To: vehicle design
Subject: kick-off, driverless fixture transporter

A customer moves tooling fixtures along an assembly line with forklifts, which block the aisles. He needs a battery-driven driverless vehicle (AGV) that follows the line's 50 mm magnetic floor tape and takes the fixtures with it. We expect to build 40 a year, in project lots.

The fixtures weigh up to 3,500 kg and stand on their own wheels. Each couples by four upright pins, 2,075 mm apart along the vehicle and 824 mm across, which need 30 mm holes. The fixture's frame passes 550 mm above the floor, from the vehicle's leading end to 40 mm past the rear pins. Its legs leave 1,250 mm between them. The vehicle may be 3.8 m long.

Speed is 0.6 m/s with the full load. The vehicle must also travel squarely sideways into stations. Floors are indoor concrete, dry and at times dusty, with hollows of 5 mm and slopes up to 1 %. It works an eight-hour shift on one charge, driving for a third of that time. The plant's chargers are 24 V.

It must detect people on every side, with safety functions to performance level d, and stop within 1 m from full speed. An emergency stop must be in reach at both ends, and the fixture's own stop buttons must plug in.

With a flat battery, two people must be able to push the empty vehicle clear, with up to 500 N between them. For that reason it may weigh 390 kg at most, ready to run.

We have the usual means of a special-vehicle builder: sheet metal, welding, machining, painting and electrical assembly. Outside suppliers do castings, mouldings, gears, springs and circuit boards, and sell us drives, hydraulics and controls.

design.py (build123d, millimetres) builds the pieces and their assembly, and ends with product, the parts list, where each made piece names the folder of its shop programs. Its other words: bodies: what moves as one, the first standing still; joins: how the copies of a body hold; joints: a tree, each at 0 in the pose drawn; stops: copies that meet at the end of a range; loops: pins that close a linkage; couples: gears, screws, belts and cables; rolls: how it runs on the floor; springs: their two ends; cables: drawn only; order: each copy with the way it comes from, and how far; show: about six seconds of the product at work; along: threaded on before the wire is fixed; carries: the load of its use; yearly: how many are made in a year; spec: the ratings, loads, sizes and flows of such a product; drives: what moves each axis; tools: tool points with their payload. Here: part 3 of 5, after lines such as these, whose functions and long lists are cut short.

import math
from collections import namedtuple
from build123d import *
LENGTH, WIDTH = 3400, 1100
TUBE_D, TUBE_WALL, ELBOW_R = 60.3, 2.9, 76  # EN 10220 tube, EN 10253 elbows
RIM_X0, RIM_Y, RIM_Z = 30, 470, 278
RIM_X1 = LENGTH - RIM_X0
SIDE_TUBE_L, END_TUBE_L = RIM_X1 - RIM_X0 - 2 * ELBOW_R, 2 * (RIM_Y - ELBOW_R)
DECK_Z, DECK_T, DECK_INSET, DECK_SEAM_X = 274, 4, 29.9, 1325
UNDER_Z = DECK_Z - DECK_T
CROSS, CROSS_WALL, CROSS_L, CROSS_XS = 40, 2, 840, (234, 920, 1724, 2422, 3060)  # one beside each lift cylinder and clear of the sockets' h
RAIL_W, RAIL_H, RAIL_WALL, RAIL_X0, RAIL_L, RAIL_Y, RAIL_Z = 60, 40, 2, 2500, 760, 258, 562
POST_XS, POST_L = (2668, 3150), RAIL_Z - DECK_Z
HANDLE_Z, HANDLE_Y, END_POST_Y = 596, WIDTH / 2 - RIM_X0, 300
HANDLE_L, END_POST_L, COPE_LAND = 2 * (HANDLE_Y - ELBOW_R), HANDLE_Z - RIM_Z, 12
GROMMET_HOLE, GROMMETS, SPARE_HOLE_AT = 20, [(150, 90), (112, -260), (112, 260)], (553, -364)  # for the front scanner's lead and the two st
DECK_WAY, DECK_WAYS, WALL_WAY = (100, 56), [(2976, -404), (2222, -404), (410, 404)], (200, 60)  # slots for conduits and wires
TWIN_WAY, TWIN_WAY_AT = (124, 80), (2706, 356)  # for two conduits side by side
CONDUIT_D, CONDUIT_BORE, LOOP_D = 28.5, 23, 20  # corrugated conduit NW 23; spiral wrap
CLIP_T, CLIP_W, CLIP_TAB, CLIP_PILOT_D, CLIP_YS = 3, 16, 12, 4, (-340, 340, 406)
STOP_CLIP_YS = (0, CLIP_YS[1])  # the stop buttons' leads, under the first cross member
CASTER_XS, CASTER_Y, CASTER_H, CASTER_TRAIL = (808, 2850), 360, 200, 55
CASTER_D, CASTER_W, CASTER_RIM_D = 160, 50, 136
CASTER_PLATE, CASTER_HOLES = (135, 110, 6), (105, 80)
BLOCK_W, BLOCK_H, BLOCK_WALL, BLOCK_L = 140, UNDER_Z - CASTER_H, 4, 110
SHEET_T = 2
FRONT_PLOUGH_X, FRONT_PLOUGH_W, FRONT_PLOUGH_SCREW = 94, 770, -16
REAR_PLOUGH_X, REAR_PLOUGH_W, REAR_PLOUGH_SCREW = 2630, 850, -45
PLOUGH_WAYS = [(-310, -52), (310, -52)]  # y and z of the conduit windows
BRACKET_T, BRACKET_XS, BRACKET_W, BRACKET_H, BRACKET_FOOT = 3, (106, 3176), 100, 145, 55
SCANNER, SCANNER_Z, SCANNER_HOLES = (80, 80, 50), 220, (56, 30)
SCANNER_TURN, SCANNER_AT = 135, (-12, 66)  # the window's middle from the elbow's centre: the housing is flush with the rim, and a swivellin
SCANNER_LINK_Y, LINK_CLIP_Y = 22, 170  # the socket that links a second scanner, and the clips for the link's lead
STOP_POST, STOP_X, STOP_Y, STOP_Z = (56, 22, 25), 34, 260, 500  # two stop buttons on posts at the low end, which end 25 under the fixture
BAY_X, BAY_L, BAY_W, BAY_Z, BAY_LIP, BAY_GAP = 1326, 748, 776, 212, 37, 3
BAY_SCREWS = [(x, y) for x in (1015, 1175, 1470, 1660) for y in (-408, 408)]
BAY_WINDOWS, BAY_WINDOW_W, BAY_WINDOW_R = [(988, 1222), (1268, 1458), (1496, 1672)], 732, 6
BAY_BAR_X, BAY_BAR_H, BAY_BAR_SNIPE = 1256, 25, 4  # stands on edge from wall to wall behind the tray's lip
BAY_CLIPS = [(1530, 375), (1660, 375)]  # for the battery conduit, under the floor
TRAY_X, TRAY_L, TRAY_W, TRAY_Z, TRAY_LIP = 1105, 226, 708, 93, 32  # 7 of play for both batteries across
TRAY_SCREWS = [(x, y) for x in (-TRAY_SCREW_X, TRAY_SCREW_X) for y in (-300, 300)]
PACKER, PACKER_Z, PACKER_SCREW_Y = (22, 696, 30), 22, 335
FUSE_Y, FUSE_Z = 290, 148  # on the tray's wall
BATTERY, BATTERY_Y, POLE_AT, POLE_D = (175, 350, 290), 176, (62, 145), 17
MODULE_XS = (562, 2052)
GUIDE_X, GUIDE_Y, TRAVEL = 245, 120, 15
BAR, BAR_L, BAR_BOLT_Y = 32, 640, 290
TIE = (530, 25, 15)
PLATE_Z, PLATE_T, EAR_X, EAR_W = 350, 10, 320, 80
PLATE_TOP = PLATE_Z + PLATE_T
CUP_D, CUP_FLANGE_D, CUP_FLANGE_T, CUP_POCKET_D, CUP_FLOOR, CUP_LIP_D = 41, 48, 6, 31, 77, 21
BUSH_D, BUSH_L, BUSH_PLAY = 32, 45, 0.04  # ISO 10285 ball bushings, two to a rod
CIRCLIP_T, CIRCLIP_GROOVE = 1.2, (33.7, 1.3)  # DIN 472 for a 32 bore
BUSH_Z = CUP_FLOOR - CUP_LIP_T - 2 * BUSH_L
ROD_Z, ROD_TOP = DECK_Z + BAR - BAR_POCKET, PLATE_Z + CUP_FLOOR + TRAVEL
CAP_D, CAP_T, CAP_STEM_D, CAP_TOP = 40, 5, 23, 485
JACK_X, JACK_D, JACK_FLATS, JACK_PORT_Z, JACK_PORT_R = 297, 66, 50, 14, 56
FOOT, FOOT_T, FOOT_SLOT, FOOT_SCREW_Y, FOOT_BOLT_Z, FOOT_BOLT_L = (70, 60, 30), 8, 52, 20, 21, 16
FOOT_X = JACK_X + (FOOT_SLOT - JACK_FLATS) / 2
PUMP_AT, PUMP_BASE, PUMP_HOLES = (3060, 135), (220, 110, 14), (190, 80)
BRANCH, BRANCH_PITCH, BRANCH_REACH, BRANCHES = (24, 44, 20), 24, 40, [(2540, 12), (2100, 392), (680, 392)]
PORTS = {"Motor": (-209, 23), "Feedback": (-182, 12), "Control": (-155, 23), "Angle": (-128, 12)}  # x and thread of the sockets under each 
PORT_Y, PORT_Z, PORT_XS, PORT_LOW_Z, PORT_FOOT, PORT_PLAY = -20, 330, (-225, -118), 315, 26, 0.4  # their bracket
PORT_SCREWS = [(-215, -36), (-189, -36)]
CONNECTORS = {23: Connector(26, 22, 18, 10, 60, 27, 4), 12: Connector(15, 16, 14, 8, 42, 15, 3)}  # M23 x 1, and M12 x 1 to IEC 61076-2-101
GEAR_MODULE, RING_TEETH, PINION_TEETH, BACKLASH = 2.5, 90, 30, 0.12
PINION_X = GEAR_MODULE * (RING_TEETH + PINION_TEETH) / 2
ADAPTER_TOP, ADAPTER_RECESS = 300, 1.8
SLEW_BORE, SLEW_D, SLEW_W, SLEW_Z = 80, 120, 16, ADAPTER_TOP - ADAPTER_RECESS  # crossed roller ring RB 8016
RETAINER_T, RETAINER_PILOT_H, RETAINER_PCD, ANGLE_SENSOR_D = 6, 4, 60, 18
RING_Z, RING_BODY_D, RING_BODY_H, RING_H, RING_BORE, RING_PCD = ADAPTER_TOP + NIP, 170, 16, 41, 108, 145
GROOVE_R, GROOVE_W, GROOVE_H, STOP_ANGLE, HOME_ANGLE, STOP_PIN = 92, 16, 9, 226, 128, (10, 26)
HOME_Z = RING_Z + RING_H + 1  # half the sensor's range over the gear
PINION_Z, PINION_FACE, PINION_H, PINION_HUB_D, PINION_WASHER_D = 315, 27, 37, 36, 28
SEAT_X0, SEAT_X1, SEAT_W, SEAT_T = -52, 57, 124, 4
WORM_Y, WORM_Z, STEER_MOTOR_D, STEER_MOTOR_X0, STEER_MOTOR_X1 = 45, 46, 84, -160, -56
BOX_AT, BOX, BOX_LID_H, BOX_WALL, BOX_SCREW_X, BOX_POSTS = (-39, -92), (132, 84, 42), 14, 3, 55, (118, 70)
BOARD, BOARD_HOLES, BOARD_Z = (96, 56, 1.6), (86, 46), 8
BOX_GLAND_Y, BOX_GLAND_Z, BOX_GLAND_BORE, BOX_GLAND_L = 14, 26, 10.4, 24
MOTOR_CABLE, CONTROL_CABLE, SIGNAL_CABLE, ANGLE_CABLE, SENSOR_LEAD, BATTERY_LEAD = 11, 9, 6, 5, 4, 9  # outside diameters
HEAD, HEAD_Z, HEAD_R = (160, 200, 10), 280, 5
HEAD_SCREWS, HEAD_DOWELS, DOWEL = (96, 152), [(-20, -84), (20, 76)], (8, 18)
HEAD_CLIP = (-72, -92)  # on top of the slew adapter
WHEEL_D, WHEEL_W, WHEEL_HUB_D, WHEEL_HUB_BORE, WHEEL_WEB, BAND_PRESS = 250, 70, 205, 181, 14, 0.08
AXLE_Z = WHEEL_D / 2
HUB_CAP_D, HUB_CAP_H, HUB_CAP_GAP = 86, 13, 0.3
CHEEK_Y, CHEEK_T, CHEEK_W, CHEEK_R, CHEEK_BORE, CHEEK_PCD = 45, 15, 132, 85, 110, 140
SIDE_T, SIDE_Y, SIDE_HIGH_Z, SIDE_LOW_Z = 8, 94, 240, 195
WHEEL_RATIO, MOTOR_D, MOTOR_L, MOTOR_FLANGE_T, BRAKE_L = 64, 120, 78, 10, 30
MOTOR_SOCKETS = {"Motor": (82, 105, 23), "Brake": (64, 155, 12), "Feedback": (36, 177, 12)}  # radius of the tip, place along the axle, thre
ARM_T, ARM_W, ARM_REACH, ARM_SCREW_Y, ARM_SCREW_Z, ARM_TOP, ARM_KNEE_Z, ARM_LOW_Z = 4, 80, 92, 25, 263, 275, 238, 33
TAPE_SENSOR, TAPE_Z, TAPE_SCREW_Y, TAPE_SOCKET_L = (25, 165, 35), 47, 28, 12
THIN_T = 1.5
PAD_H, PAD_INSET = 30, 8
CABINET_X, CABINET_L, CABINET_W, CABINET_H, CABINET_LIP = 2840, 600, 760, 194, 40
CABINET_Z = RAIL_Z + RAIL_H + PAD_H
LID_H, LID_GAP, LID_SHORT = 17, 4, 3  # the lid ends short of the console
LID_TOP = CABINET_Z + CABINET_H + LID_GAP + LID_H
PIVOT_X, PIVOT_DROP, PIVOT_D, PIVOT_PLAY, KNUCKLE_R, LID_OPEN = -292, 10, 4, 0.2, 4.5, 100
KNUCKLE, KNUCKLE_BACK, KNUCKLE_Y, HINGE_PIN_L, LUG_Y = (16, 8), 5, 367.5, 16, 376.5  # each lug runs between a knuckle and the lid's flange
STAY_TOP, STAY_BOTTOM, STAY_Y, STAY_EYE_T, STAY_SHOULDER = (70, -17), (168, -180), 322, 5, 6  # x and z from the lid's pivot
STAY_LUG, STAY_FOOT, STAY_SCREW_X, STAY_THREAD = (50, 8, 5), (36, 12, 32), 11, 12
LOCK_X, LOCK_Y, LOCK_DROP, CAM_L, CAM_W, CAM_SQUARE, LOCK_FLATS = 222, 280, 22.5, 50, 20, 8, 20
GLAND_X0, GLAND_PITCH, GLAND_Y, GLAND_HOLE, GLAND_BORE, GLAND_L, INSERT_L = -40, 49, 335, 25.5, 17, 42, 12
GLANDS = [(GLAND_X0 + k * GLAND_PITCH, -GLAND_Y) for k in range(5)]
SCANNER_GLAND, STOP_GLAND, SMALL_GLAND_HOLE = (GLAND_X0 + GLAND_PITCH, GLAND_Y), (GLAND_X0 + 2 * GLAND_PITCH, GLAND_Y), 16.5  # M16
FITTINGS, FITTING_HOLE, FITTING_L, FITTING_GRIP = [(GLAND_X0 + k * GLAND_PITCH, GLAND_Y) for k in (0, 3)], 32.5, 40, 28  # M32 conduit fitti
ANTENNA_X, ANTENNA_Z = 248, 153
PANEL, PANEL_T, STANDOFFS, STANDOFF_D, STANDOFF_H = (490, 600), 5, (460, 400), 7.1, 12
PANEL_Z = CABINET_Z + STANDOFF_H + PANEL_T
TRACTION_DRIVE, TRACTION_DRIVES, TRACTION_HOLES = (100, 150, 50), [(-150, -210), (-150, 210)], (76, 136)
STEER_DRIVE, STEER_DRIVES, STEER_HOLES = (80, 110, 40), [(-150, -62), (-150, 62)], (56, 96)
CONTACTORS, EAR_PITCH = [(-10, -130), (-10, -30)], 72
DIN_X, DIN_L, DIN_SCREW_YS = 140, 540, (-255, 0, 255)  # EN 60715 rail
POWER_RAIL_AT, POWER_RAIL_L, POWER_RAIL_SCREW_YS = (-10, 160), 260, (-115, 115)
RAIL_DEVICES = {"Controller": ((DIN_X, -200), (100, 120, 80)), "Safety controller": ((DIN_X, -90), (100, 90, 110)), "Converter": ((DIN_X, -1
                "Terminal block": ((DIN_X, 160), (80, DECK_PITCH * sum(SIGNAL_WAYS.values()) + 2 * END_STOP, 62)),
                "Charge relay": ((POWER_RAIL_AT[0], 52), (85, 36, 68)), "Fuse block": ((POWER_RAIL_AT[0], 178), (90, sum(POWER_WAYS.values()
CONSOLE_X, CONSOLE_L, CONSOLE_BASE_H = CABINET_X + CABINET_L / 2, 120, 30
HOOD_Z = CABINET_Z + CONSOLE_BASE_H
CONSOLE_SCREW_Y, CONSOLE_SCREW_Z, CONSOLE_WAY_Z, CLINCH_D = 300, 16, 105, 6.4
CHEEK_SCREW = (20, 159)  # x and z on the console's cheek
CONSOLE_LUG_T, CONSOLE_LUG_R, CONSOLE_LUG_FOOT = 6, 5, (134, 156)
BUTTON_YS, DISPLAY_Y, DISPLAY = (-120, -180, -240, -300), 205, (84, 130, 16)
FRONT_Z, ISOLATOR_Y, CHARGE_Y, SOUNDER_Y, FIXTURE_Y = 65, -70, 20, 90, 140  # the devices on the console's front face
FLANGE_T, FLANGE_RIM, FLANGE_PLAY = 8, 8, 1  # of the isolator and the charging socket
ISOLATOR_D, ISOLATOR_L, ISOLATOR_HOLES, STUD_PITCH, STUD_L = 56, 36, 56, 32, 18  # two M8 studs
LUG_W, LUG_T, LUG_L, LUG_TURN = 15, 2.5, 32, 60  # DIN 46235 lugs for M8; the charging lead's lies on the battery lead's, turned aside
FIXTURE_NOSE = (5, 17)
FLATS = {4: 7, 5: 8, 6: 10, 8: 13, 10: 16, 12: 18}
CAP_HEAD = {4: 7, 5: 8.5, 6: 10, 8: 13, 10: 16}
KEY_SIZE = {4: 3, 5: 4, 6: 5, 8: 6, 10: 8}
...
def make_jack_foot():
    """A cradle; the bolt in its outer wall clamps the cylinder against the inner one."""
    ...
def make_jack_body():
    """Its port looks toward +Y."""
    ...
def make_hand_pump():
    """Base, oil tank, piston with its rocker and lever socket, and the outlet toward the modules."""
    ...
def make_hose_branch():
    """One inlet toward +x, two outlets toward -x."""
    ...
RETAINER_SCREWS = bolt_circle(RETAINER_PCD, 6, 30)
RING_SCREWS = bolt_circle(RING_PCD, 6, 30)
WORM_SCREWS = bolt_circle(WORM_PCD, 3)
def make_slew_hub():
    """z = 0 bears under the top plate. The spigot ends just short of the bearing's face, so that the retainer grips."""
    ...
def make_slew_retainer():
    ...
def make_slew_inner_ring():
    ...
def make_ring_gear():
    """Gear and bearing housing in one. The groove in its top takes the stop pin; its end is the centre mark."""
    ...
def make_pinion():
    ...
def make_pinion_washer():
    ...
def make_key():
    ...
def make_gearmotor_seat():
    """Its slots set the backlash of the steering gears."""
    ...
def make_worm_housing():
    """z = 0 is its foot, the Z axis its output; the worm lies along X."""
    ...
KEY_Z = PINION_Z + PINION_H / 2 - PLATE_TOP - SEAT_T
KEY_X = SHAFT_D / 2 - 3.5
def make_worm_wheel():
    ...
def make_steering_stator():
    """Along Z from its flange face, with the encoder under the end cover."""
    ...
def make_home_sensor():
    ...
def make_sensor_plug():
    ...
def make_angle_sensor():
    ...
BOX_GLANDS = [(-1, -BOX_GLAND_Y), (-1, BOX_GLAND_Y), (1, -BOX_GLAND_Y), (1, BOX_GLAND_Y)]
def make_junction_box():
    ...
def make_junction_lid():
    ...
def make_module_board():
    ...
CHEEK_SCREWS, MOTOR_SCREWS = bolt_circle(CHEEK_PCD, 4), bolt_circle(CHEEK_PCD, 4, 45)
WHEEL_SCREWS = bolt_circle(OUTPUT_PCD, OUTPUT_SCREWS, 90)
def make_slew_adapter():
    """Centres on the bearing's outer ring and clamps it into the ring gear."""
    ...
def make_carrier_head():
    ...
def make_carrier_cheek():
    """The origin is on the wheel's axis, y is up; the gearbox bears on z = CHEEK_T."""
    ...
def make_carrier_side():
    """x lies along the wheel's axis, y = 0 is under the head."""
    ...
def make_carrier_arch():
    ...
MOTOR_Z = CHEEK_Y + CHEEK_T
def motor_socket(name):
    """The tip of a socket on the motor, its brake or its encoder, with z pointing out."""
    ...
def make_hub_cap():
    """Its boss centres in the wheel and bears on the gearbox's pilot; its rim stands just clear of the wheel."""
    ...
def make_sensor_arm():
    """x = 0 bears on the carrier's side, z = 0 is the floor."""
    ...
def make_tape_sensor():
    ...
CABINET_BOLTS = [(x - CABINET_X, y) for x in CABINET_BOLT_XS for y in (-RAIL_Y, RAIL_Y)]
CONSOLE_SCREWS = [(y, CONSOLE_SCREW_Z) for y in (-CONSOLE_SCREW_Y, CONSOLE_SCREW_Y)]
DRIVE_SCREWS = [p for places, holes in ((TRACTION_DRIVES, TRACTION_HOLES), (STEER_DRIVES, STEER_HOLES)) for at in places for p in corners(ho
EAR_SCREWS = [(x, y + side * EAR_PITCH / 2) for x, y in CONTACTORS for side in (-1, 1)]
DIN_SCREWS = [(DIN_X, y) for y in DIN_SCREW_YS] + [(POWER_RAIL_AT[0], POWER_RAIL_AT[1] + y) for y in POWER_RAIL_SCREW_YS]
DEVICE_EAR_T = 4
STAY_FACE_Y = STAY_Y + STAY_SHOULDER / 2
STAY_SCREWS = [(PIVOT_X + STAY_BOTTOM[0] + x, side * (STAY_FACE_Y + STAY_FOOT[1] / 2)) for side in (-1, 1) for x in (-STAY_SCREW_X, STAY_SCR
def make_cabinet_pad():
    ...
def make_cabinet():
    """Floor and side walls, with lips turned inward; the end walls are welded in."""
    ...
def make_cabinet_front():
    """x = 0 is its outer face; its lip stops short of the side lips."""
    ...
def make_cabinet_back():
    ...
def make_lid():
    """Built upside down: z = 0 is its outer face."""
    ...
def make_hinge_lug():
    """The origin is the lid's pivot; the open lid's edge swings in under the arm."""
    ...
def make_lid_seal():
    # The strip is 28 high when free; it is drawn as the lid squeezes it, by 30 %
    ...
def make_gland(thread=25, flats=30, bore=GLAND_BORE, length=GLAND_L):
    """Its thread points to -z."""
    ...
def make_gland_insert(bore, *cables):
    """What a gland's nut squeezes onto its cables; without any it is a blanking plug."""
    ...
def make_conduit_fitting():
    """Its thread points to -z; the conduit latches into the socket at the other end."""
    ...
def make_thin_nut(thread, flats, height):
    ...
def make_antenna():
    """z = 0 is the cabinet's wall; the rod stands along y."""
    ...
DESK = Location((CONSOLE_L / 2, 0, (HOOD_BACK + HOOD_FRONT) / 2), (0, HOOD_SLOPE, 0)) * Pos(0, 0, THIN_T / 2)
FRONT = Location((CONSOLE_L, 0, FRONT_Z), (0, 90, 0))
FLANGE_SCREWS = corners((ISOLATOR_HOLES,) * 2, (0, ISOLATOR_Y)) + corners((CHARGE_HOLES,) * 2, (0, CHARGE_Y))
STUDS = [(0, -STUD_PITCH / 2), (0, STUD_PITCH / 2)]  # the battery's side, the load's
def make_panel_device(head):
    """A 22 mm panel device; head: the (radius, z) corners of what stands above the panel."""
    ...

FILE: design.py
# ================================================================ standard parts
def make_hex_bolt(d, length):
    with BuildPart() as bolt:
        Cylinder(d / 2, length, align=DOWN)
        extrude(hexagon(FLATS[d]), 0.65 * d)
    return bolt.part


def make_socket_screw(d, length, head, top):
    with BuildPart() as screw:
        revolve(turned_section([(0, -length), (d / 2, -length), *head, (0, top)]), Axis.Z)
        extrude(hexagon(KEY_SIZE[d] if top > 0.6 * d else 0.6 * d, top), -0.4 * d, mode=Mode.SUBTRACT)
    return screw.part


def make_cap_screw(d, length):
    return make_socket_screw(d, length, [(d / 2, 0), (CAP_HEAD[d] / 2, 0), (CAP_HEAD[d] / 2, d)], d)


def make_button_screw(d, length):
    r = {3: 2.8, 4: 3.8, 5: 4.75, 6: 5.25, 8: 7}[d]
    return make_socket_screw(d, length, [(d / 2, 0), (r, 0), (r, 0.1 * d), (0.8 * r, 0.38 * d), (0.45 * r, 0.55 * d)], 0.55 * d)


def make_sunk_screw(d, length):
    return make_socket_screw(d, length, [(d / 2, -(SINK - 1) * d / 2), (SINK * d / 2, 0)], 0)


def make_tapping_screw(d, length):
    with BuildPart() as screw:
        revolve(turned_section([(0, -length), (0.1 * d, -length), (d / 2, 0.8 * d - length), (d / 2, 0), (0.95 * d, 0), (0.95 * d, 0.48 * d), (0.63 * d, 0.83 * d), (0, 0.83 * d)]), Axis.Z)
    return screw.part


def make_lock_nut(d):
    height, collar = {4: (3.2, 1.8), 5: (4.7, 1.5), 6: (5.2, 1.8), 8: (6.8, 2.4), 10: (8.4, 3)}[d]
    with BuildPart() as nut:
        extrude(hexagon(FLATS[d]), height)
        Cylinder(0.47 * FLATS[d], height + collar, align=UP)
        Hole(d / 2)
    return nut.part


def make_ring(d, bore, height):
    """A washer or a standoff."""
    with BuildPart() as ring:
        extrude(tube_section(d, (d - bore) / 2), height)
    return ring.part


def make_clinch_nut():
    with BuildPart() as nut:
        Cylinder(4.35, 2, align=UP)
        Cylinder(CLINCH_D / 2, 0.9, align=DOWN)
        Hole(2.5)
    return nut.part


def make_dowel(d, length):
    with BuildPart() as dowel:
        Cylinder(d / 2, length, align=UP)
        chamfer(dowel.edges().filter_by(GeomType.CIRCLE), d / 10)
    return dowel.part


# ================================================================ where the copies stand
FLIP, TO_PLUS_X, TO_MINUS_X, TO_PLUS_Y, TO_MINUS_Y = Rot(180, 0, 0), Rot(0, 90, 0), Rot(0, -90, 0), Rot(-90, 0, 0), Rot(90, 0, 0)  # where a piece's z points
HALF_TURN, SIDES = Rot(0, 0, 180), (-1, 1)
BOTH_WAYS = (Rot(0, 0, 0), HALF_TURN)
WASHER_T = {8: 1.6, 10: 2}
BAR_WASHER_T = 2.5


def spots(points, z, turn=Rot(0, 0, 0), within=Location()):
    return [within * Pos(x, y, z) * turn for x, y in points]


def in_modules(*places):
    return [module * place for module in MODULES for place in places]


AXLE = Pos(0, 0, AXLE_Z) * TO_PLUS_Y
GEARMOTOR = Pos(PINION_X, 0, PLATE_TOP + SEAT_T)
MESH = Rot(0, 0, 180 / PINION_TEETH)
WORM = GEARMOTOR * Pos(STEER_MOTOR_X1, WORM_Y, WORM_Z) * TO_MINUS_X
JUNCTION = Pos(*BOX_AT, PLATE_TOP)
ARM = Pos(-CHEEK_W / 2 - SIDE_T, 0, 0)
JACK_FEET = in_modules(*[turn * Pos(-FOOT_X, 0, DECK_Z) for turn in BOTH_WAYS])
SCANNERS = [Pos(LENGTH / 2, 0, SCANNER_Z) * turn * Pos(SCANNER_AT[0] - SIDE_TUBE_L / 2, side * (SCANNER_AT[1] + END_TUBE_L / 2)) * Rot(0, 0, side * SCANNER_TURN) * Pos(-SCANNER[0] / 2, 0)
            for side in (1, -1) for turn in BOTH_WAYS]  # each sees one end and one whole flank; the last two are linked to the first two
END_STOPS = [Pos(STOP_X, side * STOP_Y, STOP_Z) * HALF_TURN * TO_PLUS_X for side in SIDES]
BATTERIES = [Pos(TRAY_X, side * BATTERY_Y, TRAY_Z + SHEET_T) for side in SIDES]
CABINET = Pos(CABINET_X, 0, CABINET_Z)
MOUNTING = Pos(CABINET_X, 0, PANEL_Z)
HOOD = Pos(CONSOLE_X, 0, HOOD_Z)
PIVOT = (CABINET_X + PIVOT_X, 0, LID_TOP - PIVOT_DROP)
LOCKS = spots([(CABINET_X + LOCK_X, side * LOCK_Y) for side in SIDES], LID_TOP)
ANTENNA = CABINET * Pos(ANTENNA_X, -CABINET_W / 2, ANTENNA_Z) * TO_MINUS_Y
PANEL_DEVICES = spots([(0, y) for y in (0, *BUTTON_YS, DISPLAY_Y)], 0, within=HOOD * DESK) + spots([(0, SOUNDER_Y), (0, FIXTURE_Y)], 0, within=HOOD * FRONT)
ISOLATOR, CHARGE_SOCKET = spots([(0, ISOLATOR_Y), (0, CHARGE_Y)], 0, within=HOOD * FRONT)
STUD_FEET = spots(STUDS, -ISOLATOR_L, FLIP, ISOLATOR)
LUGS = [*STUD_FEET, STUD_FEET[0] * Pos(0, 0, LUG_T) * Rot(0, 0, LUG_TURN)]  # from the battery, to the contactors, from the charge fuse
CONSOLE_LUG_Y = CABINET_W / 2 - THIN_T - 0.3
CABINET_GLANDS = spots(GLANDS, 0, FLIP, CABINET)
STOP_GLAND_AT = CABINET * Pos(*STOP_GLAND) * FLIP
JUNCTION_GLANDS = [JUNCTION * Pos(side * BOX[0] / 2, y, BOX_GLAND_Z) * Rot(0, 90 * side, 0) for side, y in BOX_GLANDS]
INSERTS = {"Motor insert": [0], "Control insert": [1], "Signal insert": [2, 3], "Angle insert": [4]}  # which of the cabinet's glands take each
STAY_FEET, STAY_HEADS = ([(PIVOT[0] + x, side * STAY_Y, PIVOT[2] + z) for side in SIDES] for x, z in (STAY_BOTTOM, STAY_TOP))
STAY_LEAN = math.degrees(math.atan2(STAY_TOP[0] - STAY_BOTTOM[0], STAY_TOP[1] - STAY_BOTTOM[1]))
FUSE = Pos(TRAY_X + TRAY_L / 2, FUSE_Y, FUSE_Z) * TO_PLUS_X
FUSE_EARS = [(0, side * EAR_PITCH / 2) for side in SIDES]
FRAME_CLIPS = [Pos(CROSS_XS[k], y, UNDER_Z - CROSS) * BOTH_WAYS[y < 0] for y, ks in zip(CLIP_YS, ((3,), (3,), (1, 2, 3))) for k in ks] + spots(BAY_CLIPS, BAY_Z)
STOP_CLIPS = [Pos(CROSS_XS[0], y, UNDER_Z - CROSS) * Rot(0, 0, turn) for y, turn in zip(STOP_CLIP_YS, (90, 0))]
LINK_CLIPS = [Pos(CROSS_XS[k], side * LINK_CLIP_Y, UNDER_Z - CROSS) * Rot(0, 0, -90) for k in (0, -1) for side in SIDES]
TRAY_CLIPS = spots(LIP_CLIPS, BAY_Z + 2 * SHEET_T, Rot(0, 0, 90) * FLIP, Pos(TRAY_X, 0))
BAY_WALL_CLIPS = [Pos(x, BAY_W / 2 - SHEET_T, z) * Rot(0, 180, 0) * TO_PLUS_Y for x, z in WALL_CLIPS]
LEAD_CLIPS = TRAY_CLIPS + BAY_WALL_CLIPS
PORT_SEATS = {name: Pos(x, PORT_Y - THIN_T / 2, PORT_Z) * TO_PLUS_Y for name, (x, _) in PORTS.items()}
PORT_TIPS = {name: PORT_SEATS[name] * Pos(0, 0, CONNECTORS[size].nose) for name, (_, size) in PORTS.items()}
MOTOR_TIPS = {name: AXLE * motor_socket(name) for name in MOTOR_SOCKETS}
TAPE_TIP = ARM * Pos(-ARM_REACH - TAPE_SENSOR[0] / 2, 0, TAPE_Z + TAPE_SENSOR[2] / 2 + TAPE_SOCKET_L)

AT = {
    "Front deck": [Pos(0, 0, UNDER_Z)],
    "Rear deck": [Pos(0, 0, UNDER_Z)],
    "Side tube": spots([(LENGTH / 2, side * RIM_Y) for side in SIDES], RIM_Z),
    "End tube": spots([(RIM_X0, 0), (RIM_X1, 0)], RIM_Z),
    "Elbow": [Pos(x, y, RIM_Z) * Rot(0, 0, turn) for (x, y), turn in zip(corners((SIDE_TUBE_L, END_TUBE_L), (LENGTH / 2, 0)), (180, 90, 270, 0))]
    + [Pos(RIM_X1 - ELBOW_R, side * HANDLE_L / 2, HANDLE_Z) * Rot(0, 0, turn) for side, turn in zip(SIDES, (270, 0))],
    "Handle tube": [Pos(RIM_X1, 0, HANDLE_Z)],
    "Handle plug": spots([(RIM_X1 - ELBOW_R - DECK_T / 2, side * HANDLE_Y) for side in SIDES], HANDLE_Z, TO_PLUS_X),
    "End post": spots([(RIM_X1, side * END_POST_Y) for side in SIDES], RIM_Z),
    "Gusset": spots([(RIM_X1 - TUBE_D / 2, side * END_POST_Y + DECK_T / 2) for side in SIDES], DECK_Z, TO_MINUS_Y),
    "Cross member": spots([(x, 0) for x in CROSS_XS], UNDER_Z - CROSS / 2),
    "Socket": spots(SOCKETS, DECK_Z),
    "Cabinet post": spots([(x, side * RAIL_Y) for side in SIDES for x in POST_XS], DECK_Z),
    "Cabinet rail": spots([(RAIL_X0, side * RAIL_Y) for side in SIDES], RAIL_Z + RAIL_H / 2),
    "Caster block": spots(CASTERS, CASTER_H + BLOCK_H / 2),
    "Block bolt": spots(CASTER_BOLTS, UNDER_Z - BLOCK_WALL, FLIP),
    "Block nut": spots(CASTER_BOLTS, CASTER_H + BLOCK_WALL),
    "Caster plate": spots(CASTERS, 0),
    "Caster fork": spots(CASTERS, 0),
    "Caster wheel": spots([(x + CASTER_TRAIL, y) for x, y in CASTERS], CASTER_D / 2, TO_PLUS_Y),
    "Caster bolt": spots(CASTER_BOLTS, CASTER_H - CASTER_PLATE[2], FLIP),
    "Caster washer": spots(CASTER_BOLTS, DECK_Z),
    "Caster nut": spots(CASTER_BOLTS, DECK_Z + WASHER_T[10]),

    "Front plough": [Pos(FRONT_PLOUGH_X, 0, UNDER_Z)],
    "Rear plough": [Pos(REAR_PLOUGH_X, 0, UNDER_Z)],
    "Deck bracket": spots([(x, 0) for x in BRACKET_XS], DECK_Z),
    "Scanner hanger": [at * Plane.YZ.location for at in SCANNERS[:2]] + [at * Pos(-DECK_T, 0) * HALF_TURN * Plane.YZ.location for at in SCANNERS[2:]],
    "Deck screw": spots(PLOUGH_SCREWS, DECK_Z) + spots(DECK_BRACKET_SCREWS, DECK_Z + BRACKET_T),
    "Deck nut": spots(PLOUGH_SCREWS, UNDER_Z - SHEET_T, FLIP) + spots(DECK_BRACKET_SCREWS, UNDER_Z, FLIP),
    "Scanner": SCANNERS,
    "Scanner window": [at * Pos(SCANNER[0] / 2, 0, -SCANNER[2] / 2) for at in SCANNERS],
    "Scanner screw": [at * Pos(-DECK_T, y, z) * TO_MINUS_X for at in SCANNERS for y, z in corners(SCANNER_HOLES)],
    "Stop post": END_STOPS,
    "End stop button": END_STOPS,
    "End stop nut": [at * Pos(0, 0, -BRACKET_T) * FLIP for at in END_STOPS],
    "Grommet": spots(GROMMETS, UNDER_Z),
    "Deck trim": spots(DECK_WAYS, UNDER_Z),
    "Twin trim": [Pos(*TWIN_WAY_AT, UNDER_Z)],
    "Wall trim": [Pos(at) * Plane.YZ.location for at in [(REAR_PLOUGH_X - SHEET_T / 2, y, UNDER_Z + z) for y, z in PLOUGH_WAYS] + [(CONSOLE_X - SHEET_T, 0, CABINET_Z + CONSOLE_WAY_Z)]],
    "Frame clip": FRAME_CLIPS,
    "Stop clip": STOP_CLIPS + LINK_CLIPS,
    "Frame clip screw": [at * Pos(0, 0, -CLIP_T) * FLIP for at in FRAME_CLIPS + STOP_CLIPS + LINK_CLIPS],
    "Bay frame": [Pos(BAY_X, 0, BAY_Z)],
    "Bay bar": [Pos(BAY_BAR_X, 0, BAY_Z + SHEET_T) * Plane.YZ.location],
    "Window trim": [Pos(sum(LEAD_WINDOW) / 2, 0, BAY_Z)],
    "Lead clip": LEAD_CLIPS[:-1],
    "Twin clip": LEAD_CLIPS[-1:],
    "Lead clip screw": [at * Pos(0, 0, -CLIP_T) * FLIP for at in LEAD_CLIPS],
    "Lead clip nut": [at * Pos(0, 0, 2 * SHEET_T) for at in TRAY_CLIPS] + [at * Pos(0, 0, SHEET_T) for at in BAY_WALL_CLIPS],
    "Bay screw": spots(BAY_SCREWS, DECK_Z + SHEET_T),
    "Bay nut": spots(BAY_SCREWS, UNDER_Z, FLIP),
    "Battery tray": [Pos(TRAY_X, 0, TRAY_Z)],
    "Tray screw": spots(TRAY_SCREWS, BAY_Z + 2 * SHEET_T, within=Pos(TRAY_X, 0)),
    "Tray nut": spots(TRAY_SCREWS, BAY_Z, FLIP, Pos(TRAY_X, 0)),
    "Battery packer": spots([(TRAY_X + side * (TRAY_L / 2 - SHEET_T - PACKER[0] / 2), 0) for side in SIDES], TRAY_Z + PACKER_Z),
    "Packer screw": [Pos(TRAY_X + side * TRAY_L / 2, y, TRAY_Z + PACKER_Z) * Rot(0, 90 * side, 0) for side in SIDES for y in (-PACKER_SCREW_Y, PACKER_SCREW_Y)],
    "Battery": BATTERIES,
    "Pole clamp": [at * Pos(POLE_AT[0], side * POLE_AT[1], BATTERY[2] + 2) for at in BATTERIES for side in SIDES],
    "Support bar": in_modules(*spots([(side * GUIDE_X, 0) for side in SIDES], DECK_Z)),
    "Bar tie": spots([(x, side * BAR_BOLT_Y) for x in MODULE_XS for side in SIDES], UNDER_Z),
    "Bar bolt": spots(BAR_BOLTS, UNDER_Z - TIE[2], FLIP),
    "Bar washer": spots(BAR_BOLTS, DECK_Z + BAR),
    "Bar nut": spots(BAR_BOLTS, DECK_Z + BAR + BAR_WASHER_T),
    "Guide rod": in_modules(*spots(GUIDES, ROD_Z)),
    "Rod screw": in_modules(*spots(GUIDES, DECK_Z, FLIP)),
    "Spring": in_modules(*spots(GUIDES, PLATE_Z + CUP_FLOOR)),
    "Spring cap": in_modules(*spots(GUIDES, CAP_TOP)),
    "Jack foot": JACK_FEET,
    "Jack bolt": [at * Pos(FOOT_X - JACK_X - JACK_FLATS / 2 - FOOT_BOLT_L, 0, FOOT_BOLT_Z) * TO_MINUS_X for at in JACK_FEET],
    "Jack body": [Pos(at.position) for at in in_modules(*spots([(side * JACK_X, 0) for side in SIDES], DECK_Z + FOOT_T))],
    "Jack screw": spots(JACK_SCREWS, UNDER_Z, FLIP),
    "Hand pump": [Pos(*PUMP_AT, DECK_Z)],
    "Pump bolt": spots(PUMP_BOLTS, DECK_Z + PUMP_BASE[2]),
    "Pump nut": spots(PUMP_BOLTS, UNDER_Z, FLIP),
    "Hose branch": spots(BRANCHES, DECK_Z),
    "Top plate": in_modules(Pos(0, 0, PLATE_Z)),
    "Guide boss": in_modules(*spots(GUIDES, PLATE_TOP)),
    "Spring cup": in_modules(*spots(GUIDES, PLATE_Z)),
    "Guide bush": [at for z in (BUSH_Z + BUSH_L, BUSH_Z) for at in in_modules(*spots(GUIDES, PLATE_Z + z))],
    "Circlip": in_modules(*spots(GUIDES, PLATE_Z + BUSH_Z - CIRCLIP_T)),
    "Plate clip": in_modules(*spots(PLATE_CLIPS[:1], PLATE_Z, Rot(0, 0, 90))),
    "Trunk clip": in_modules(*spots(PLATE_CLIPS[1:], PLATE_Z, Rot(0, 0, 90))),
    "Plate clip screw": in_modules(*spots(PLATE_CLIPS, PLATE_Z - CLIP_T, FLIP)),
    "Port bracket": in_modules(Pos(0, 0, PLATE_Z)),
    "Port screw": in_modules(*spots(PORT_SCREWS, PLATE_Z - THIN_T, FLIP)),
    **{f"{name} socket": in_modules(at) for name, at in PORT_SEATS.items()},
    **{f"M{size} socket nut": in_modules(*[PORT_SEATS[name] * Pos(0, 0, THIN_T) for name in PORTS if PORTS[name][1] == size]) for size in CONNECTORS},
    **{f"{name} plug": in_modules(at) for name, at in PORT_TIPS.items()},
    "Stator plug": in_modules(MOTOR_TIPS["Motor"]),
    "Brake plug": in_modules(MOTOR_TIPS["Brake"]),
    "Encoder plug": in_modules(MOTOR_TIPS["Feedback"]),
    "Tape plug": in_modules(TAPE_TIP),
    "Stop pin": in_modules(Pos(*STOP_AT, PLATE_TOP - STOP_PIN[1])),
    "Slew hub": in_modules(Pos(0, 0, PLATE_Z)),
    "Hub screw": in_modules(*spots(HUB_SCREWS, PLATE_TOP)),
    "Slew inner ring": in_modules(Pos(0, 0, SLEW_Z)),
    "Slew retainer": in_modules(Pos(0, 0, SLEW_Z - RETAINER_T)),
    "Retainer screw": in_modules(*spots(RETAINER_SCREWS, SLEW_Z - RETAINER_T, FLIP)),
    "Angle sensor": in_modules(Pos(0, 0, SLEW_Z - RETAINER_T)),
    "Angle nut": in_modules(Pos(0, 0, SLEW_Z + RETAINER_PILOT_H)),
    "Home sensor": in_modules(Pos(*HOME_AT, HOME_Z)),
    "Sensor nut": in_modules(Pos(*HOME_AT, PLATE_TOP)),
    "Sensor plug": in_modules(Pos(*HOME_AT, HOME_Z + 80)),
    "Gearmotor seat": in_modules(Pos(PINION_X, 0, PLATE_TOP)),
    "Seat washer": in_modules(*spots(PLATE_SEAT_BOLTS, PLATE_TOP + SEAT_T)),
    "Seat bolt": in_modules(*spots(PLATE_SEAT_BOLTS, PLATE_TOP + SEAT_T + WASHER_T[8])),
    "Worm housing": in_modules(GEARMOTOR),
    "Worm screw": in_modules(*spots(WORM_SCREWS, -SEAT_T, FLIP, GEARMOTOR)),
    "Worm wheel": in_modules(GEARMOTOR * MESH),
    "Steering stator": in_modules(WORM),
    "Key": in_modules(GEARMOTOR * MESH * Pos(KEY_X, 0, KEY_Z)),
    "Pinion": in_modules(Pos(PINION_X, 0, PINION_Z) * MESH),
    "Pinion washer": in_modules(Pos(PINION_X, 0, PINION_Z - BRACKET_T)),
    "Pinion screw": in_modules(Pos(PINION_X, 0, PINION_Z - BRACKET_T) * FLIP),
    "Junction box": in_modules(JUNCTION),
    "Box screw": in_modules(*spots(BOX_SCREWS, PLATE_TOP + BOX_WALL)),
    "Box gland": in_modules(*JUNCTION_GLANDS),
    "Twin insert": in_modules(JUNCTION_GLANDS[0] * Pos(0, 0, BOX_GLAND_L) * Rot(0, 0, 90)) + [STOP_GLAND_AT * Pos(0, 0, BOX_GLAND_L)],
    "Lead insert": in_modules(JUNCTION_GLANDS[2] * Pos(0, 0, BOX_GLAND_L)),
    "Box gland nut": in_modules(*[JUNCTION * Pos(side * (BOX[0] / 2 - BOX_WALL), y, BOX_GLAND_Z) * Rot(0, -90 * side, 0) for side, y in BOX_GLANDS]),
    "Module board": in_modules(JUNCTION * Pos(0, 0, BOARD_Z)),
    "Board screw": in_modules(*spots(corners(BOARD_HOLES), BOARD_Z + BOARD[2], within=JUNCTION)),
    "Junction lid": in_modules(JUNCTION * Pos(0, 0, BOX[2])),
    "Junction lid screw": in_modules(*spots(corners(BOX_POSTS), BOX[2] + BOX_LID_H - 4, within=JUNCTION)),
    "Ring gear": in_modules(Pos(0, 0, RING_Z)),
    "Slew adapter": in_modules(Pos(0, 0, HEAD_Z + HEAD[2])),
    "Ring screw": in_modules(*spots(RING_SCREWS, HEAD_Z + HEAD[2], FLIP)),
    "Head dowel": in_modules(*spots(HEAD_DOWELS, ADAPTER_TOP - DOWEL[1])),
    "Carrier head": in_modules(Pos(0, 0, HEAD_Z)),
    "Head screw": in_modules(*spots(corners(HEAD_SCREWS), HEAD_Z, FLIP)),
    "Head clip": in_modules(Pos(*HEAD_CLIP, ADAPTER_TOP + CLIP_T) * Rot(0, 0, 90)),
    "Carrier cheek": in_modules(Pos(0, MOTOR_Z, AXLE_Z) * TO_MINUS_Y),
    "Carrier side": in_modules(*[Pos(x, 0, HEAD_Z) * Plane.YZ.location for x in (-CHEEK_W / 2 - SIDE_T, CHEEK_W / 2)]),
    "Carrier arch": in_modules(Pos(0, SIDE_Y, AXLE_Z) * TO_MINUS_Y),
    "Wheel drive": in_modules(AXLE),
    "Gearbox screw": in_modules(*spots(CHEEK_SCREWS, MOTOR_Z, within=AXLE)),
    "Motor screw": in_modules(*spots(MOTOR_SCREWS, MOTOR_Z + MOTOR_FLANGE_T, within=AXLE)),
    "Wheel screw": in_modules(*spots(WHEEL_SCREWS, -WHEEL_W / 2, FLIP, AXLE)),
    "Hub cap": in_modules(AXLE * Pos(0, 0, -WHEEL_W / 2) * FLIP),
    "Hub cap screw": in_modules(AXLE * Pos(0, 0, -WHEEL_W / 2 - HUB_CAP_H) * FLIP),
    "Sensor arm": in_modules(ARM),
    "Arm screw": in_modules(*spots([(-ARM_T, side * ARM_SCREW_Y) for side in SIDES], ARM_SCREW_Z, TO_MINUS_X, ARM)),
    "Tape sensor": in_modules(ARM * Pos(-ARM_REACH, 0, TAPE_Z)),
    "Tape screw": in_modules(*spots([(-ARM_REACH - TAPE_SENSOR[0], side * TAPE_SCREW_Y) for side in SIDES], TAPE_Z, TO_MINUS_X, ARM)),
    "Tape nut": in_modules(*spots([(ARM_T - ARM_REACH, side * TAPE_SCREW_Y) for side in SIDES], TAPE_Z, TO_PLUS_X, ARM)),
    "Cabinet pad": spots([(RAIL_X0 + PAD_INSET, side * RAIL_Y) for side in SIDES], RAIL_Z + RAIL_H),
    "Cabinet": [CABINET],
    "Cabinet front": [CABINET * HALF_TURN * Pos(CABINET_L / 2, 0)],
    "Cabinet back": [CABINET * Pos(CABINET_L / 2, 0)],
    "Cabinet bolt": spots(CABINET_BOLTS, THIN_T, within=CABINET),
    "Cabinet nut": spots(CABINET_BOLTS, -PAD_H - RAIL_WALL, FLIP, CABINET),
    "Standoff": spots(corners(STANDOFFS), 0, within=CABINET),
    "Cabinet gland": CABINET_GLANDS,
    "Gland nut": spots(GLANDS, THIN_T, within=CABINET),
    **{name: [CABINET_GLANDS[k] * Pos(0, 0, GLAND_L) for k in ks] for name, ks in INSERTS.items()},
    "Conduit fitting": spots(FITTINGS, 0, FLIP, CABINET),
    "Fitting nut": spots(FITTINGS, THIN_T, within=CABINET),
    "Scanner gland": spots([SCANNER_GLAND], 0, FLIP, CABINET),
    "Stop gland": [STOP_GLAND_AT],
    "Scanner gland nut": spots([SCANNER_GLAND, STOP_GLAND], THIN_T, within=CABINET),
    "Antenna": [ANTENNA],
    "Antenna nut": [ANTENNA * Pos(0, 0, -THIN_T) * FLIP],
    "Hinge lug": spots([(PIVOT[0], y) for y in (DECK_T - LUG_Y, LUG_Y)], PIVOT[2], TO_MINUS_Y),
    "Hinge pin": [Pos(PIVOT[0], side * CABINET_W / 2, PIVOT[2]) * Rot(90 * side, 0, 0) for side in SIDES],
    "Lid seal": [CABINET * Pos(0, 0, CABINET_H)],
    "Lid": [Pos(CABINET_X - LID_SHORT / 2, 0, LID_TOP) * FLIP],
    "Lid knuckle": spots([(PIVOT[0], side * KNUCKLE_Y) for side in SIDES], PIVOT[2]),
    "Stay lug": [Pos(x, side * (STAY_FACE_Y + STAY_LUG[2] / 2) + STAY_LUG[2] / 2, z) * TO_MINUS_Y for side, (x, _, z) in zip(SIDES, STAY_HEADS)],
    "Stay foot": spots([(PIVOT[0] + STAY_BOTTOM[0], side * (STAY_FACE_Y + STAY_FOOT[1] / 2)) for side in SIDES], CABINET_Z + THIN_T),
    "Stay screw": spots(STAY_SCREWS, 0, FLIP, CABINET),
    "Stay rod": [Pos(at) * Rot(0, STAY_LEAN, 0) for at in STAY_FEET],
    "Stay pin": [Pos(x, side * STAY_FACE_Y, z) * Rot(90 * side, 0, 0) for ends in (STAY_FEET, STAY_HEADS) for side, (x, _, z) in zip(SIDES, ends)],
    "Lock cam": [at * Pos(0, 0, -LOCK_DROP) for at in LOCKS],
    "Lock nut": [at * Pos(0, 0, -THIN_T) * FLIP for at in LOCKS],
    "Cam screw": [at * Pos(0, 0, -LOCK_DROP - BRACKET_T) * FLIP for at in LOCKS],
    "Mounting plate": [MOUNTING * Pos(0, 0, -PANEL_T)],
    "Plate screw": spots(corners(STANDOFFS), 0, within=MOUNTING),
    "Traction drive": spots(TRACTION_DRIVES, 0, within=MOUNTING),
    "Steering drive": spots(STEER_DRIVES, 0, within=MOUNTING),
    "Contactor": spots(CONTACTORS, 0, within=MOUNTING),
    "Main fuse": [FUSE],
    "Fuse screw": spots(FUSE_EARS, DEVICE_EAR_T, within=FUSE),
    "Fuse nut": spots(FUSE_EARS, -SHEET_T, FLIP, FUSE),
    "Mounting rail": spots([(DIN_X, 0)], 0, within=MOUNTING),
    "Power rail": spots([POWER_RAIL_AT], 0, within=MOUNTING),
    "Device screw": spots(DRIVE_SCREWS + EAR_SCREWS, DEVICE_EAR_T, within=MOUNTING),
    "Rail screw": spots(DIN_SCREWS, 1, within=MOUNTING),
    **{name: spots([at], 0, within=MOUNTING) for name, (at, _) in RAIL_DEVICES.items()},
    "Console base": [Pos(CONSOLE_X + (CONSOLE_L - THIN_T) / 2, 0, CABINET_Z)],
    "Console hood": [HOOD],
    "Console cheek": spots([(0, y) for y in (THIN_T - CABINET_W / 2, CABINET_W / 2)], 0, TO_MINUS_Y, HOOD),
    "Console lug": spots([(0, y) for y in (CONSOLE_LUG_T - CONSOLE_LUG_Y, CONSOLE_LUG_Y)], 0, TO_MINUS_Y, HOOD),
    "Clinch nut": [Pos(CONSOLE_X + x, y, CABINET_Z + z) * way for x, way in ((THIN_T, TO_PLUS_X), (CONSOLE_L - 2 * THIN_T, TO_MINUS_X)) for y, z in CONSOLE_SCREWS],
    "Console screw": [Pos(CONSOLE_X + x, y, CABINET_Z + z) * way for x, way in ((-THIN_T, TO_MINUS_X), (CONSOLE_L, TO_PLUS_X)) for y, z in CONSOLE_SCREWS],
    "Cheek screw": [HOOD * Pos(CHEEK_SCREW[0], side * CABINET_W / 2, CHEEK_SCREW[1]) * Rot(-90 * side, 0, 0) for side in SIDES],
    "Stop button": PANEL_DEVICES[:1],
    "Push button": PANEL_DEVICES[1:5],
    "Isolator": [ISOLATOR],
    "Cable lug": LUGS[:2],
    "Charge lug": LUGS[2:],
    "Stud nut": [at * Pos(0, 0, lugs * LUG_T) for at, lugs in zip(STUD_FEET, (2, 1))],
    "Charging socket": [CHARGE_SOCKET],
    "Flange screw": spots(FLANGE_SCREWS, FLANGE_T, within=HOOD * FRONT),
    "Flange nut": spots(FLANGE_SCREWS, -THIN_T, FLIP, HOOD * FRONT),
    "Sounder": PANEL_DEVICES[6:7],
    "Fixture socket": PANEL_DEVICES[7:],
    "Bridge plug": [PANEL_DEVICES[7] * Pos(0, 0, FIXTURE_NOSE[1])],
    "Panel nut": [at * Pos(0, 0, -THIN_T) * FLIP for at in PANEL_DEVICES],
    "Display": PANEL_DEVICES[5:6],
}
# Pieces that share another's origin.
for first, others in {
    "Caster wheel": ["Caster tyre"], "Spring cap": ["Cap screw"], "Jack body": ["Jack plunger"], "Spring cup": ["Cup nut"], "Head clip": ["Head clip screw"], "Stay rod": ["Stay tube"], "Slew inner ring": ["Slew outer ring"],
    "Steering stator": ["Steering rotor"], "Carrier head": ["Angle magnet"],
    "Wheel drive": ["Gearbox housing", "Gearbox output", "Gearbox sun", "Traction stator", "Traction rotor", "Traction brake", "Brake lever", "Traction encoder", "Wheel hub", "Drive tyre"],
}.items():
    AT.update({name: AT[first] for name in others})
AT["Lock barrel"] = AT["Lock spindle"] = LOCKS


STOP_HEAD = [(15, 0), (15, 12), (9, 12), (9, 20), (20, 20), (20, 28), (15, 33)]


def placed(name, piece):
    return [place * piece for place in AT[name]]


if __name__ == "__main__":
    assembly = Compound(children=[
        *placed("Front deck", make_front_deck()),  # Front deck
        *placed("Rear deck", make_rear_deck()),  # Rear deck
        *placed("Side tube", make_side_tube()),  # Side tube
        *placed("End tube", make_end_tube()),  # End tube
        *placed("Elbow", make_elbow()),  # Elbow
        *placed("Handle tube", make_handle_tube()),  # Handle tube
        *placed("Handle plug", make_handle_plug()),  # Handle plug
        *placed("End post", make_end_post()),  # End post
        *placed("Gusset", make_gusset()),  # Gusset
        *placed("Cross member", make_cross_member()),  # Cross member
        *placed("Socket", make_socket()),  # Socket
        *placed("Cabinet post", make_cabinet_post()),  # Cabinet post
        *placed("Cabinet rail", make_cabinet_rail()),  # Cabinet rail
        *placed("Caster block", make_caster_block()),  # Caster block
        *placed("Block bolt", make_hex_bolt(10, 25)),  # Block bolt
        *placed("Block nut", make_lock_nut(10)),  # Block nut
        *placed("Caster plate", make_caster_plate()),  # Caster plate
        *placed("Caster fork", make_caster_fork()),  # Caster fork
        *placed("Caster wheel", make_caster_wheel()),  # Caster wheel
        *placed("Caster bolt", make_hex_bolt(10, 25)),  # Caster bolt
        *placed("Caster washer", make_ring(20, 10.5, WASHER_T[10])),  # Caster washer
        *placed("Caster nut", make_lock_nut(10)),  # Caster nut
        *placed("Front plough", make_front_plough()),  # Front plough
        *placed("Rear plough", make_rear_plough()),  # Rear plough
        *placed("Deck bracket", make_deck_bracket()),  # Deck bracket
        *placed("Scanner hanger", make_scanner_hanger()),  # Scanner hanger
        *placed("Deck screw", make_button_screw(6, 16)),  # Deck screw
        *placed("Deck nut", make_lock_nut(6)),  # Deck nut
        *placed("Scanner", make_scanner()),  # Scanner
        *placed("Scanner window", make_scanner_window()),  # Scanner window
        *placed("Scanner screw", make_cap_screw(5, 12)),  # Scanner screw
        *placed("Stop post", make_stop_post()),  # Stop post
        *placed("End stop button", make_panel_device(STOP_HEAD)),  # End stop button
        *placed("End stop nut", make_thin_nut(22, 27, 5)),  # End stop nut
        *placed("Grommet", make_grommet()),  # Grommet
        *placed("Deck trim", make_edge_trim(DECK_WAY, DECK_T)),  # Deck trim
        *placed("Twin trim", make_edge_trim(TWIN_WAY, DECK_T)),  # Twin trim
        *placed("Wall trim", make_edge_trim(WALL_WAY, SHEET_T)),  # Wall trim
        *placed("Frame clip", make_conduit_clip(CONDUIT_D)),  # Frame clip
        *placed("Stop clip", make_conduit_clip(BATTERY_LEAD)),  # Stop clip
        *placed("Frame clip screw", make_tapping_screw(4.8, 13)),  # Frame clip screw
        *placed("Bay frame", make_bay_frame()),  # Bay frame
        *placed("Bay bar", make_bay_bar()),  # Bay bar

        *placed("Window trim", make_edge_trim((LEAD_WINDOW[1] - LEAD_WINDOW[0], BAY_WINDOW_W), SHEET_T, BAY_WINDOW_R)),  # Window trim
        *placed("Lead clip", make_conduit_clip(BATTERY_LEAD)),  # Lead clip
        *placed("Twin clip", make_conduit_clip(LOOP_D)),  # Twin clip
        *placed("Lead clip screw", make_button_screw(5, 16)),  # Lead clip screw
        *placed("Lead clip nut", make_lock_nut(5)),  # Lead clip nut
        *placed("Bay screw", make_button_screw(8, 20)),  # Bay screw
        *placed("Bay nut", make_lock_nut(8)),  # Bay nut
        *placed("Battery tray", make_battery_tray()),  # Battery tray
        *placed("Tray screw", make_button_screw(6, 16)),  # Tray screw
        *placed("Tray nut", make_lock_nut(6)),  # Tray nut
        *placed("Battery packer", make_battery_packer()),  # Battery packer
        *placed("Packer screw", make_button_screw(6, 20)),  # Packer screw
        *placed("Battery", make_battery()),  # Battery
        *placed("Pole clamp", make_pole_clamp()),  # Pole clamp
        *placed("Support bar", make_support_bar()),  # Support bar
        *placed("Bar tie", make_bar_tie()),  # Bar tie
        *placed("Bar bolt", make_hex_bolt(10, 70)),  # Bar bolt
        *placed("Bar washer", make_ring(30, 10.5, BAR_WASHER_T)),  # Bar washer
        *placed("Bar nut", make_lock_nut(10)),  # Bar nut
        *placed("Guide rod", make_guide_rod()),  # Guide rod
        *placed("Rod screw", make_sunk_screw(10, 25)),  # Rod screw
        *placed("Spring", make_spring()),  # Spring
        *placed("Spring cap", make_spring_cap()),  # Spring cap
        *placed("Jack foot", make_jack_foot()),  # Jack foot
        *placed("Jack body", make_jack_body()),  # Jack body
        *placed("Jack screw", make_cap_screw(6, 10)),  # Jack screw
        *placed("Jack bolt", make_hex_bolt(8, FOOT_BOLT_L)),  # Jack bolt
        *placed("Hand pump", make_hand_pump()),  # Hand pump
        *placed("Pump bolt", make_hex_bolt(8, 30)),  # Pump bolt
        *placed("Pump nut", make_lock_nut(8)),  # Pump nut
        *placed("Hose branch", make_hose_branch()),  # Hose branch
        *placed("Top plate", make_top_plate()),  # Top plate
        *placed("Guide boss", make_guide_boss()),  # Guide boss
        *placed("Spring cup", make_spring_cup()),  # Spring cup
        *placed("Cup nut", make_cup_nut()),  # Cup nut
        *placed("Plate clip", make_conduit_clip(LOOP_D)),  # Plate clip
        *placed("Trunk clip", make_conduit_clip(CONDUIT_D)),  # Trunk clip
        *placed("Plate clip screw", make_button_screw(5, 12)),  # Plate clip screw
        *placed("Port bracket", make_port_bracket()),  # Port bracket
        *placed("Port screw", make_button_screw(5, 10)),  # Port screw
        *placed("Motor socket", make_port_socket(23)),  # Motor socket
        *placed("Feedback socket", make_port_socket(12)),  # Feedback socket
        *placed("Control socket", make_port_socket(23)),  # Control socket
        *placed("Angle socket", make_port_socket(12)),  # Angle socket
        *placed("M23 socket nut", make_thin_nut(23, CONNECTORS[23].flats, CONNECTORS[23].nut)),  # M23 socket nut
        *placed("M12 socket nut", make_thin_nut(12, CONNECTORS[12].flats, CONNECTORS[12].nut)),  # M12 socket nut
        *placed("Motor plug", make_round_plug(23)),  # Motor plug
        *placed("Feedback plug", make_round_plug(12)),  # Feedback plug
        *placed("Control plug", make_round_plug(23)),  # Control plug
        *placed("Angle plug", make_round_plug(12)),  # Angle plug
        *placed("Stator plug", make_round_plug(23)),  # Stator plug
        *placed("Brake plug", make_round_plug(12)),  # Brake plug
        *placed("Encoder plug", make_round_plug(12)),  # Encoder plug
        *placed("Tape plug", make_round_plug(12)),  # Tape plug
        *placed("Stop pin", make_dowel(*STOP_PIN)),  # Stop pin
        *placed("Slew hub", make_slew_hub()),  # Slew hub
        *placed("Hub screw", make_sunk_screw(8, 25)),  # Hub screw
        *placed("Slew inner ring", make_slew_inner_ring()),  # Slew inner ring
        *placed("Slew retainer", make_slew_retainer()),  # Slew retainer
        *placed("Retainer screw", make_sunk_screw(6, 16)),  # Retainer screw
        *placed("Angle sensor", make_angle_sensor()),  # Angle sensor
        *placed("Angle nut", make_thin_nut(ANGLE_SENSOR_D, 24, 4)),  # Angle nut
        *placed("Home sensor", make_home_sensor()),  # Home sensor
        *placed("Sensor nut", make_thin_nut(12, FLATS[12], 6)),  # Sensor nut
        *placed("Sensor plug", make_sensor_plug()),  # Sensor plug
        *placed("Gearmotor seat", make_gearmotor_seat()),  # Gearmotor seat
        *placed("Seat washer", make_ring(16, 8.4, WASHER_T[8])),  # Seat washer
        *placed("Seat bolt", make_hex_bolt(8, 16)),  # Seat bolt
        *placed("Worm housing", make_worm_housing()),  # Worm housing
        *placed("Worm screw", make_sunk_screw(5, 16)),  # Worm screw
        *placed("Worm wheel", make_worm_wheel()),  # Worm wheel
        *placed("Steering stator", make_steering_stator()),  # Steering stator
        *placed("Key", make_key()),  # Key
        *placed("Pinion", make_pinion()),  # Pinion
        *placed("Pinion washer", make_pinion_washer()),  # Pinion washer
        *placed("Pinion screw", make_cap_screw(6, 16)),  # Pinion screw
        *placed("Junction box", make_junction_box()),  # Junction box
        *placed("Box screw", make_cap_screw(4, 10)),  # Box screw
        *placed("Box gland", make_gland(16, 20, BOX_GLAND_BORE, BOX_GLAND_L)),  # Box gland
        *placed("Twin insert", make_gland_insert(BOX_GLAND_BORE, SENSOR_LEAD, SENSOR_LEAD)),  # Twin insert
        *placed("Lead insert", make_gland_insert(BOX_GLAND_BORE, SENSOR_LEAD)),  # Lead insert
        *placed("Box gland nut", make_thin_nut(16, 20, 5)),  # Box gland nut
        *placed("Module board", make_module_board()),  # Module board
        *placed("Board screw", make_button_screw(3, 8)),  # Board screw
        *placed("Junction lid", make_junction_lid()),  # Junction lid
        *placed("Junction lid screw", make_button_screw(4, 20)),  # Junction lid screw
        *placed("Ring gear", make_ring_gear()),  # Ring gear
        *placed("Slew adapter", make_slew_adapter()),  # Slew adapter
        *placed("Ring screw", make_sunk_screw(8, 25)),  # Ring screw
        *placed("Head dowel", make_dowel(*DOWEL)),  # Head dowel
        *placed("Carrier head", make_carrier_head()),  # Carrier head
        *placed("Head screw", make_cap_screw(8, 20)),  # Head screw
        *placed("Head clip", make_conduit_clip(LOOP_D)),  # Head clip
        *placed("Head clip screw", make_button_screw(5, 12)),  # Head clip screw
        *placed("Carrier cheek", make_carrier_cheek()),  # Carrier cheek
        *placed("Carrier side", make_carrier_side()),  # Carrier side
        *placed("Carrier arch", make_carrier_arch()),  # Carrier arch
        *placed("Gearbox screw", make_cap_screw(8, 25)),  # Gearbox screw
        *placed("Motor screw", make_cap_screw(8, 35)),  # Motor screw
        *placed("Wheel screw", make_cap_screw(8, 25)),  # Wheel screw
        *placed("Hub cap", make_hub_cap()),  # Hub cap
        *placed("Hub cap screw", make_button_screw(6, 25)),  # Hub cap screw
        *placed("Sensor arm", make_sensor_arm()),  # Sensor arm
        *placed("Arm screw", make_cap_screw(6, 12)),  # Arm screw
        *placed("Tape sensor", make_tape_sensor()),  # Tape sensor
        *placed("Tape screw", make_cap_screw(5, 35)),  # Tape screw
        *placed("Tape nut", make_lock_nut(5)),  # Tape nut
        *placed("Cabinet pad", make_cabinet_pad()),  # Cabinet pad
        *placed("Cabinet", make_cabinet()),  # Cabinet
        *placed("Cabinet front", make_cabinet_front()),  # Cabinet front
        *placed("Cabinet back", make_cabinet_back()),  # Cabinet back
        *placed("Cabinet bolt", make_hex_bolt(8, 45)),  # Cabinet bolt
        *placed("Cabinet nut", make_lock_nut(8)),  # Cabinet nut
        *placed("Standoff", make_ring(STANDOFF_D, 5, STANDOFF_H)),  # Standoff
        *placed("Cabinet gland", make_gland()),  # Cabinet gland
        *placed("Gland nut", make_thin_nut(25, 32, 6)),  # Gland nut
        *placed("Angle insert", make_gland_insert(GLAND_BORE, ANGLE_CABLE)),  # Angle insert
        *placed("Motor insert", make_gland_insert(GLAND_BORE, MOTOR_CABLE)),  # Motor insert
        *placed("Control insert", make_gland_insert(GLAND_BORE, CONTROL_CABLE)),  # Control insert
        *placed("Signal insert", make_gland_insert(GLAND_BORE, SIGNAL_CABLE)),  # Signal insert
        *placed("Scanner gland", make_gland(16, 20, SIGNAL_CABLE, BOX_GLAND_L)),  # Scanner gland
        *placed("Stop gland", make_gland(16, 20, BOX_GLAND_BORE, BOX_GLAND_L)),  # Stop gland
        *placed("Scanner gland nut", make_thin_nut(16, 20, 5)),  # Scanner gland nut
        *placed("Conduit fitting", make_conduit_fitting()),  # Conduit fitting
        *placed("Fitting nut", make_thin_nut(32, 36, 7)),  # Fitting nut
        *placed("Antenna", make_antenna()),  # Antenna
        *placed("Antenna nut", make_thin_nut(6, FLATS[6], 5.2)),  # Antenna nut
        *placed("Hinge lug", make_hinge_lug()),  # Hinge lug
        *placed("Hinge pin", make_dowel(PIVOT_D, HINGE_PIN_L)),  # Hinge pin
        *placed("Lid seal", make_lid_seal()),  # Lid seal
        *placed("Lid", make_lid()),  # Lid
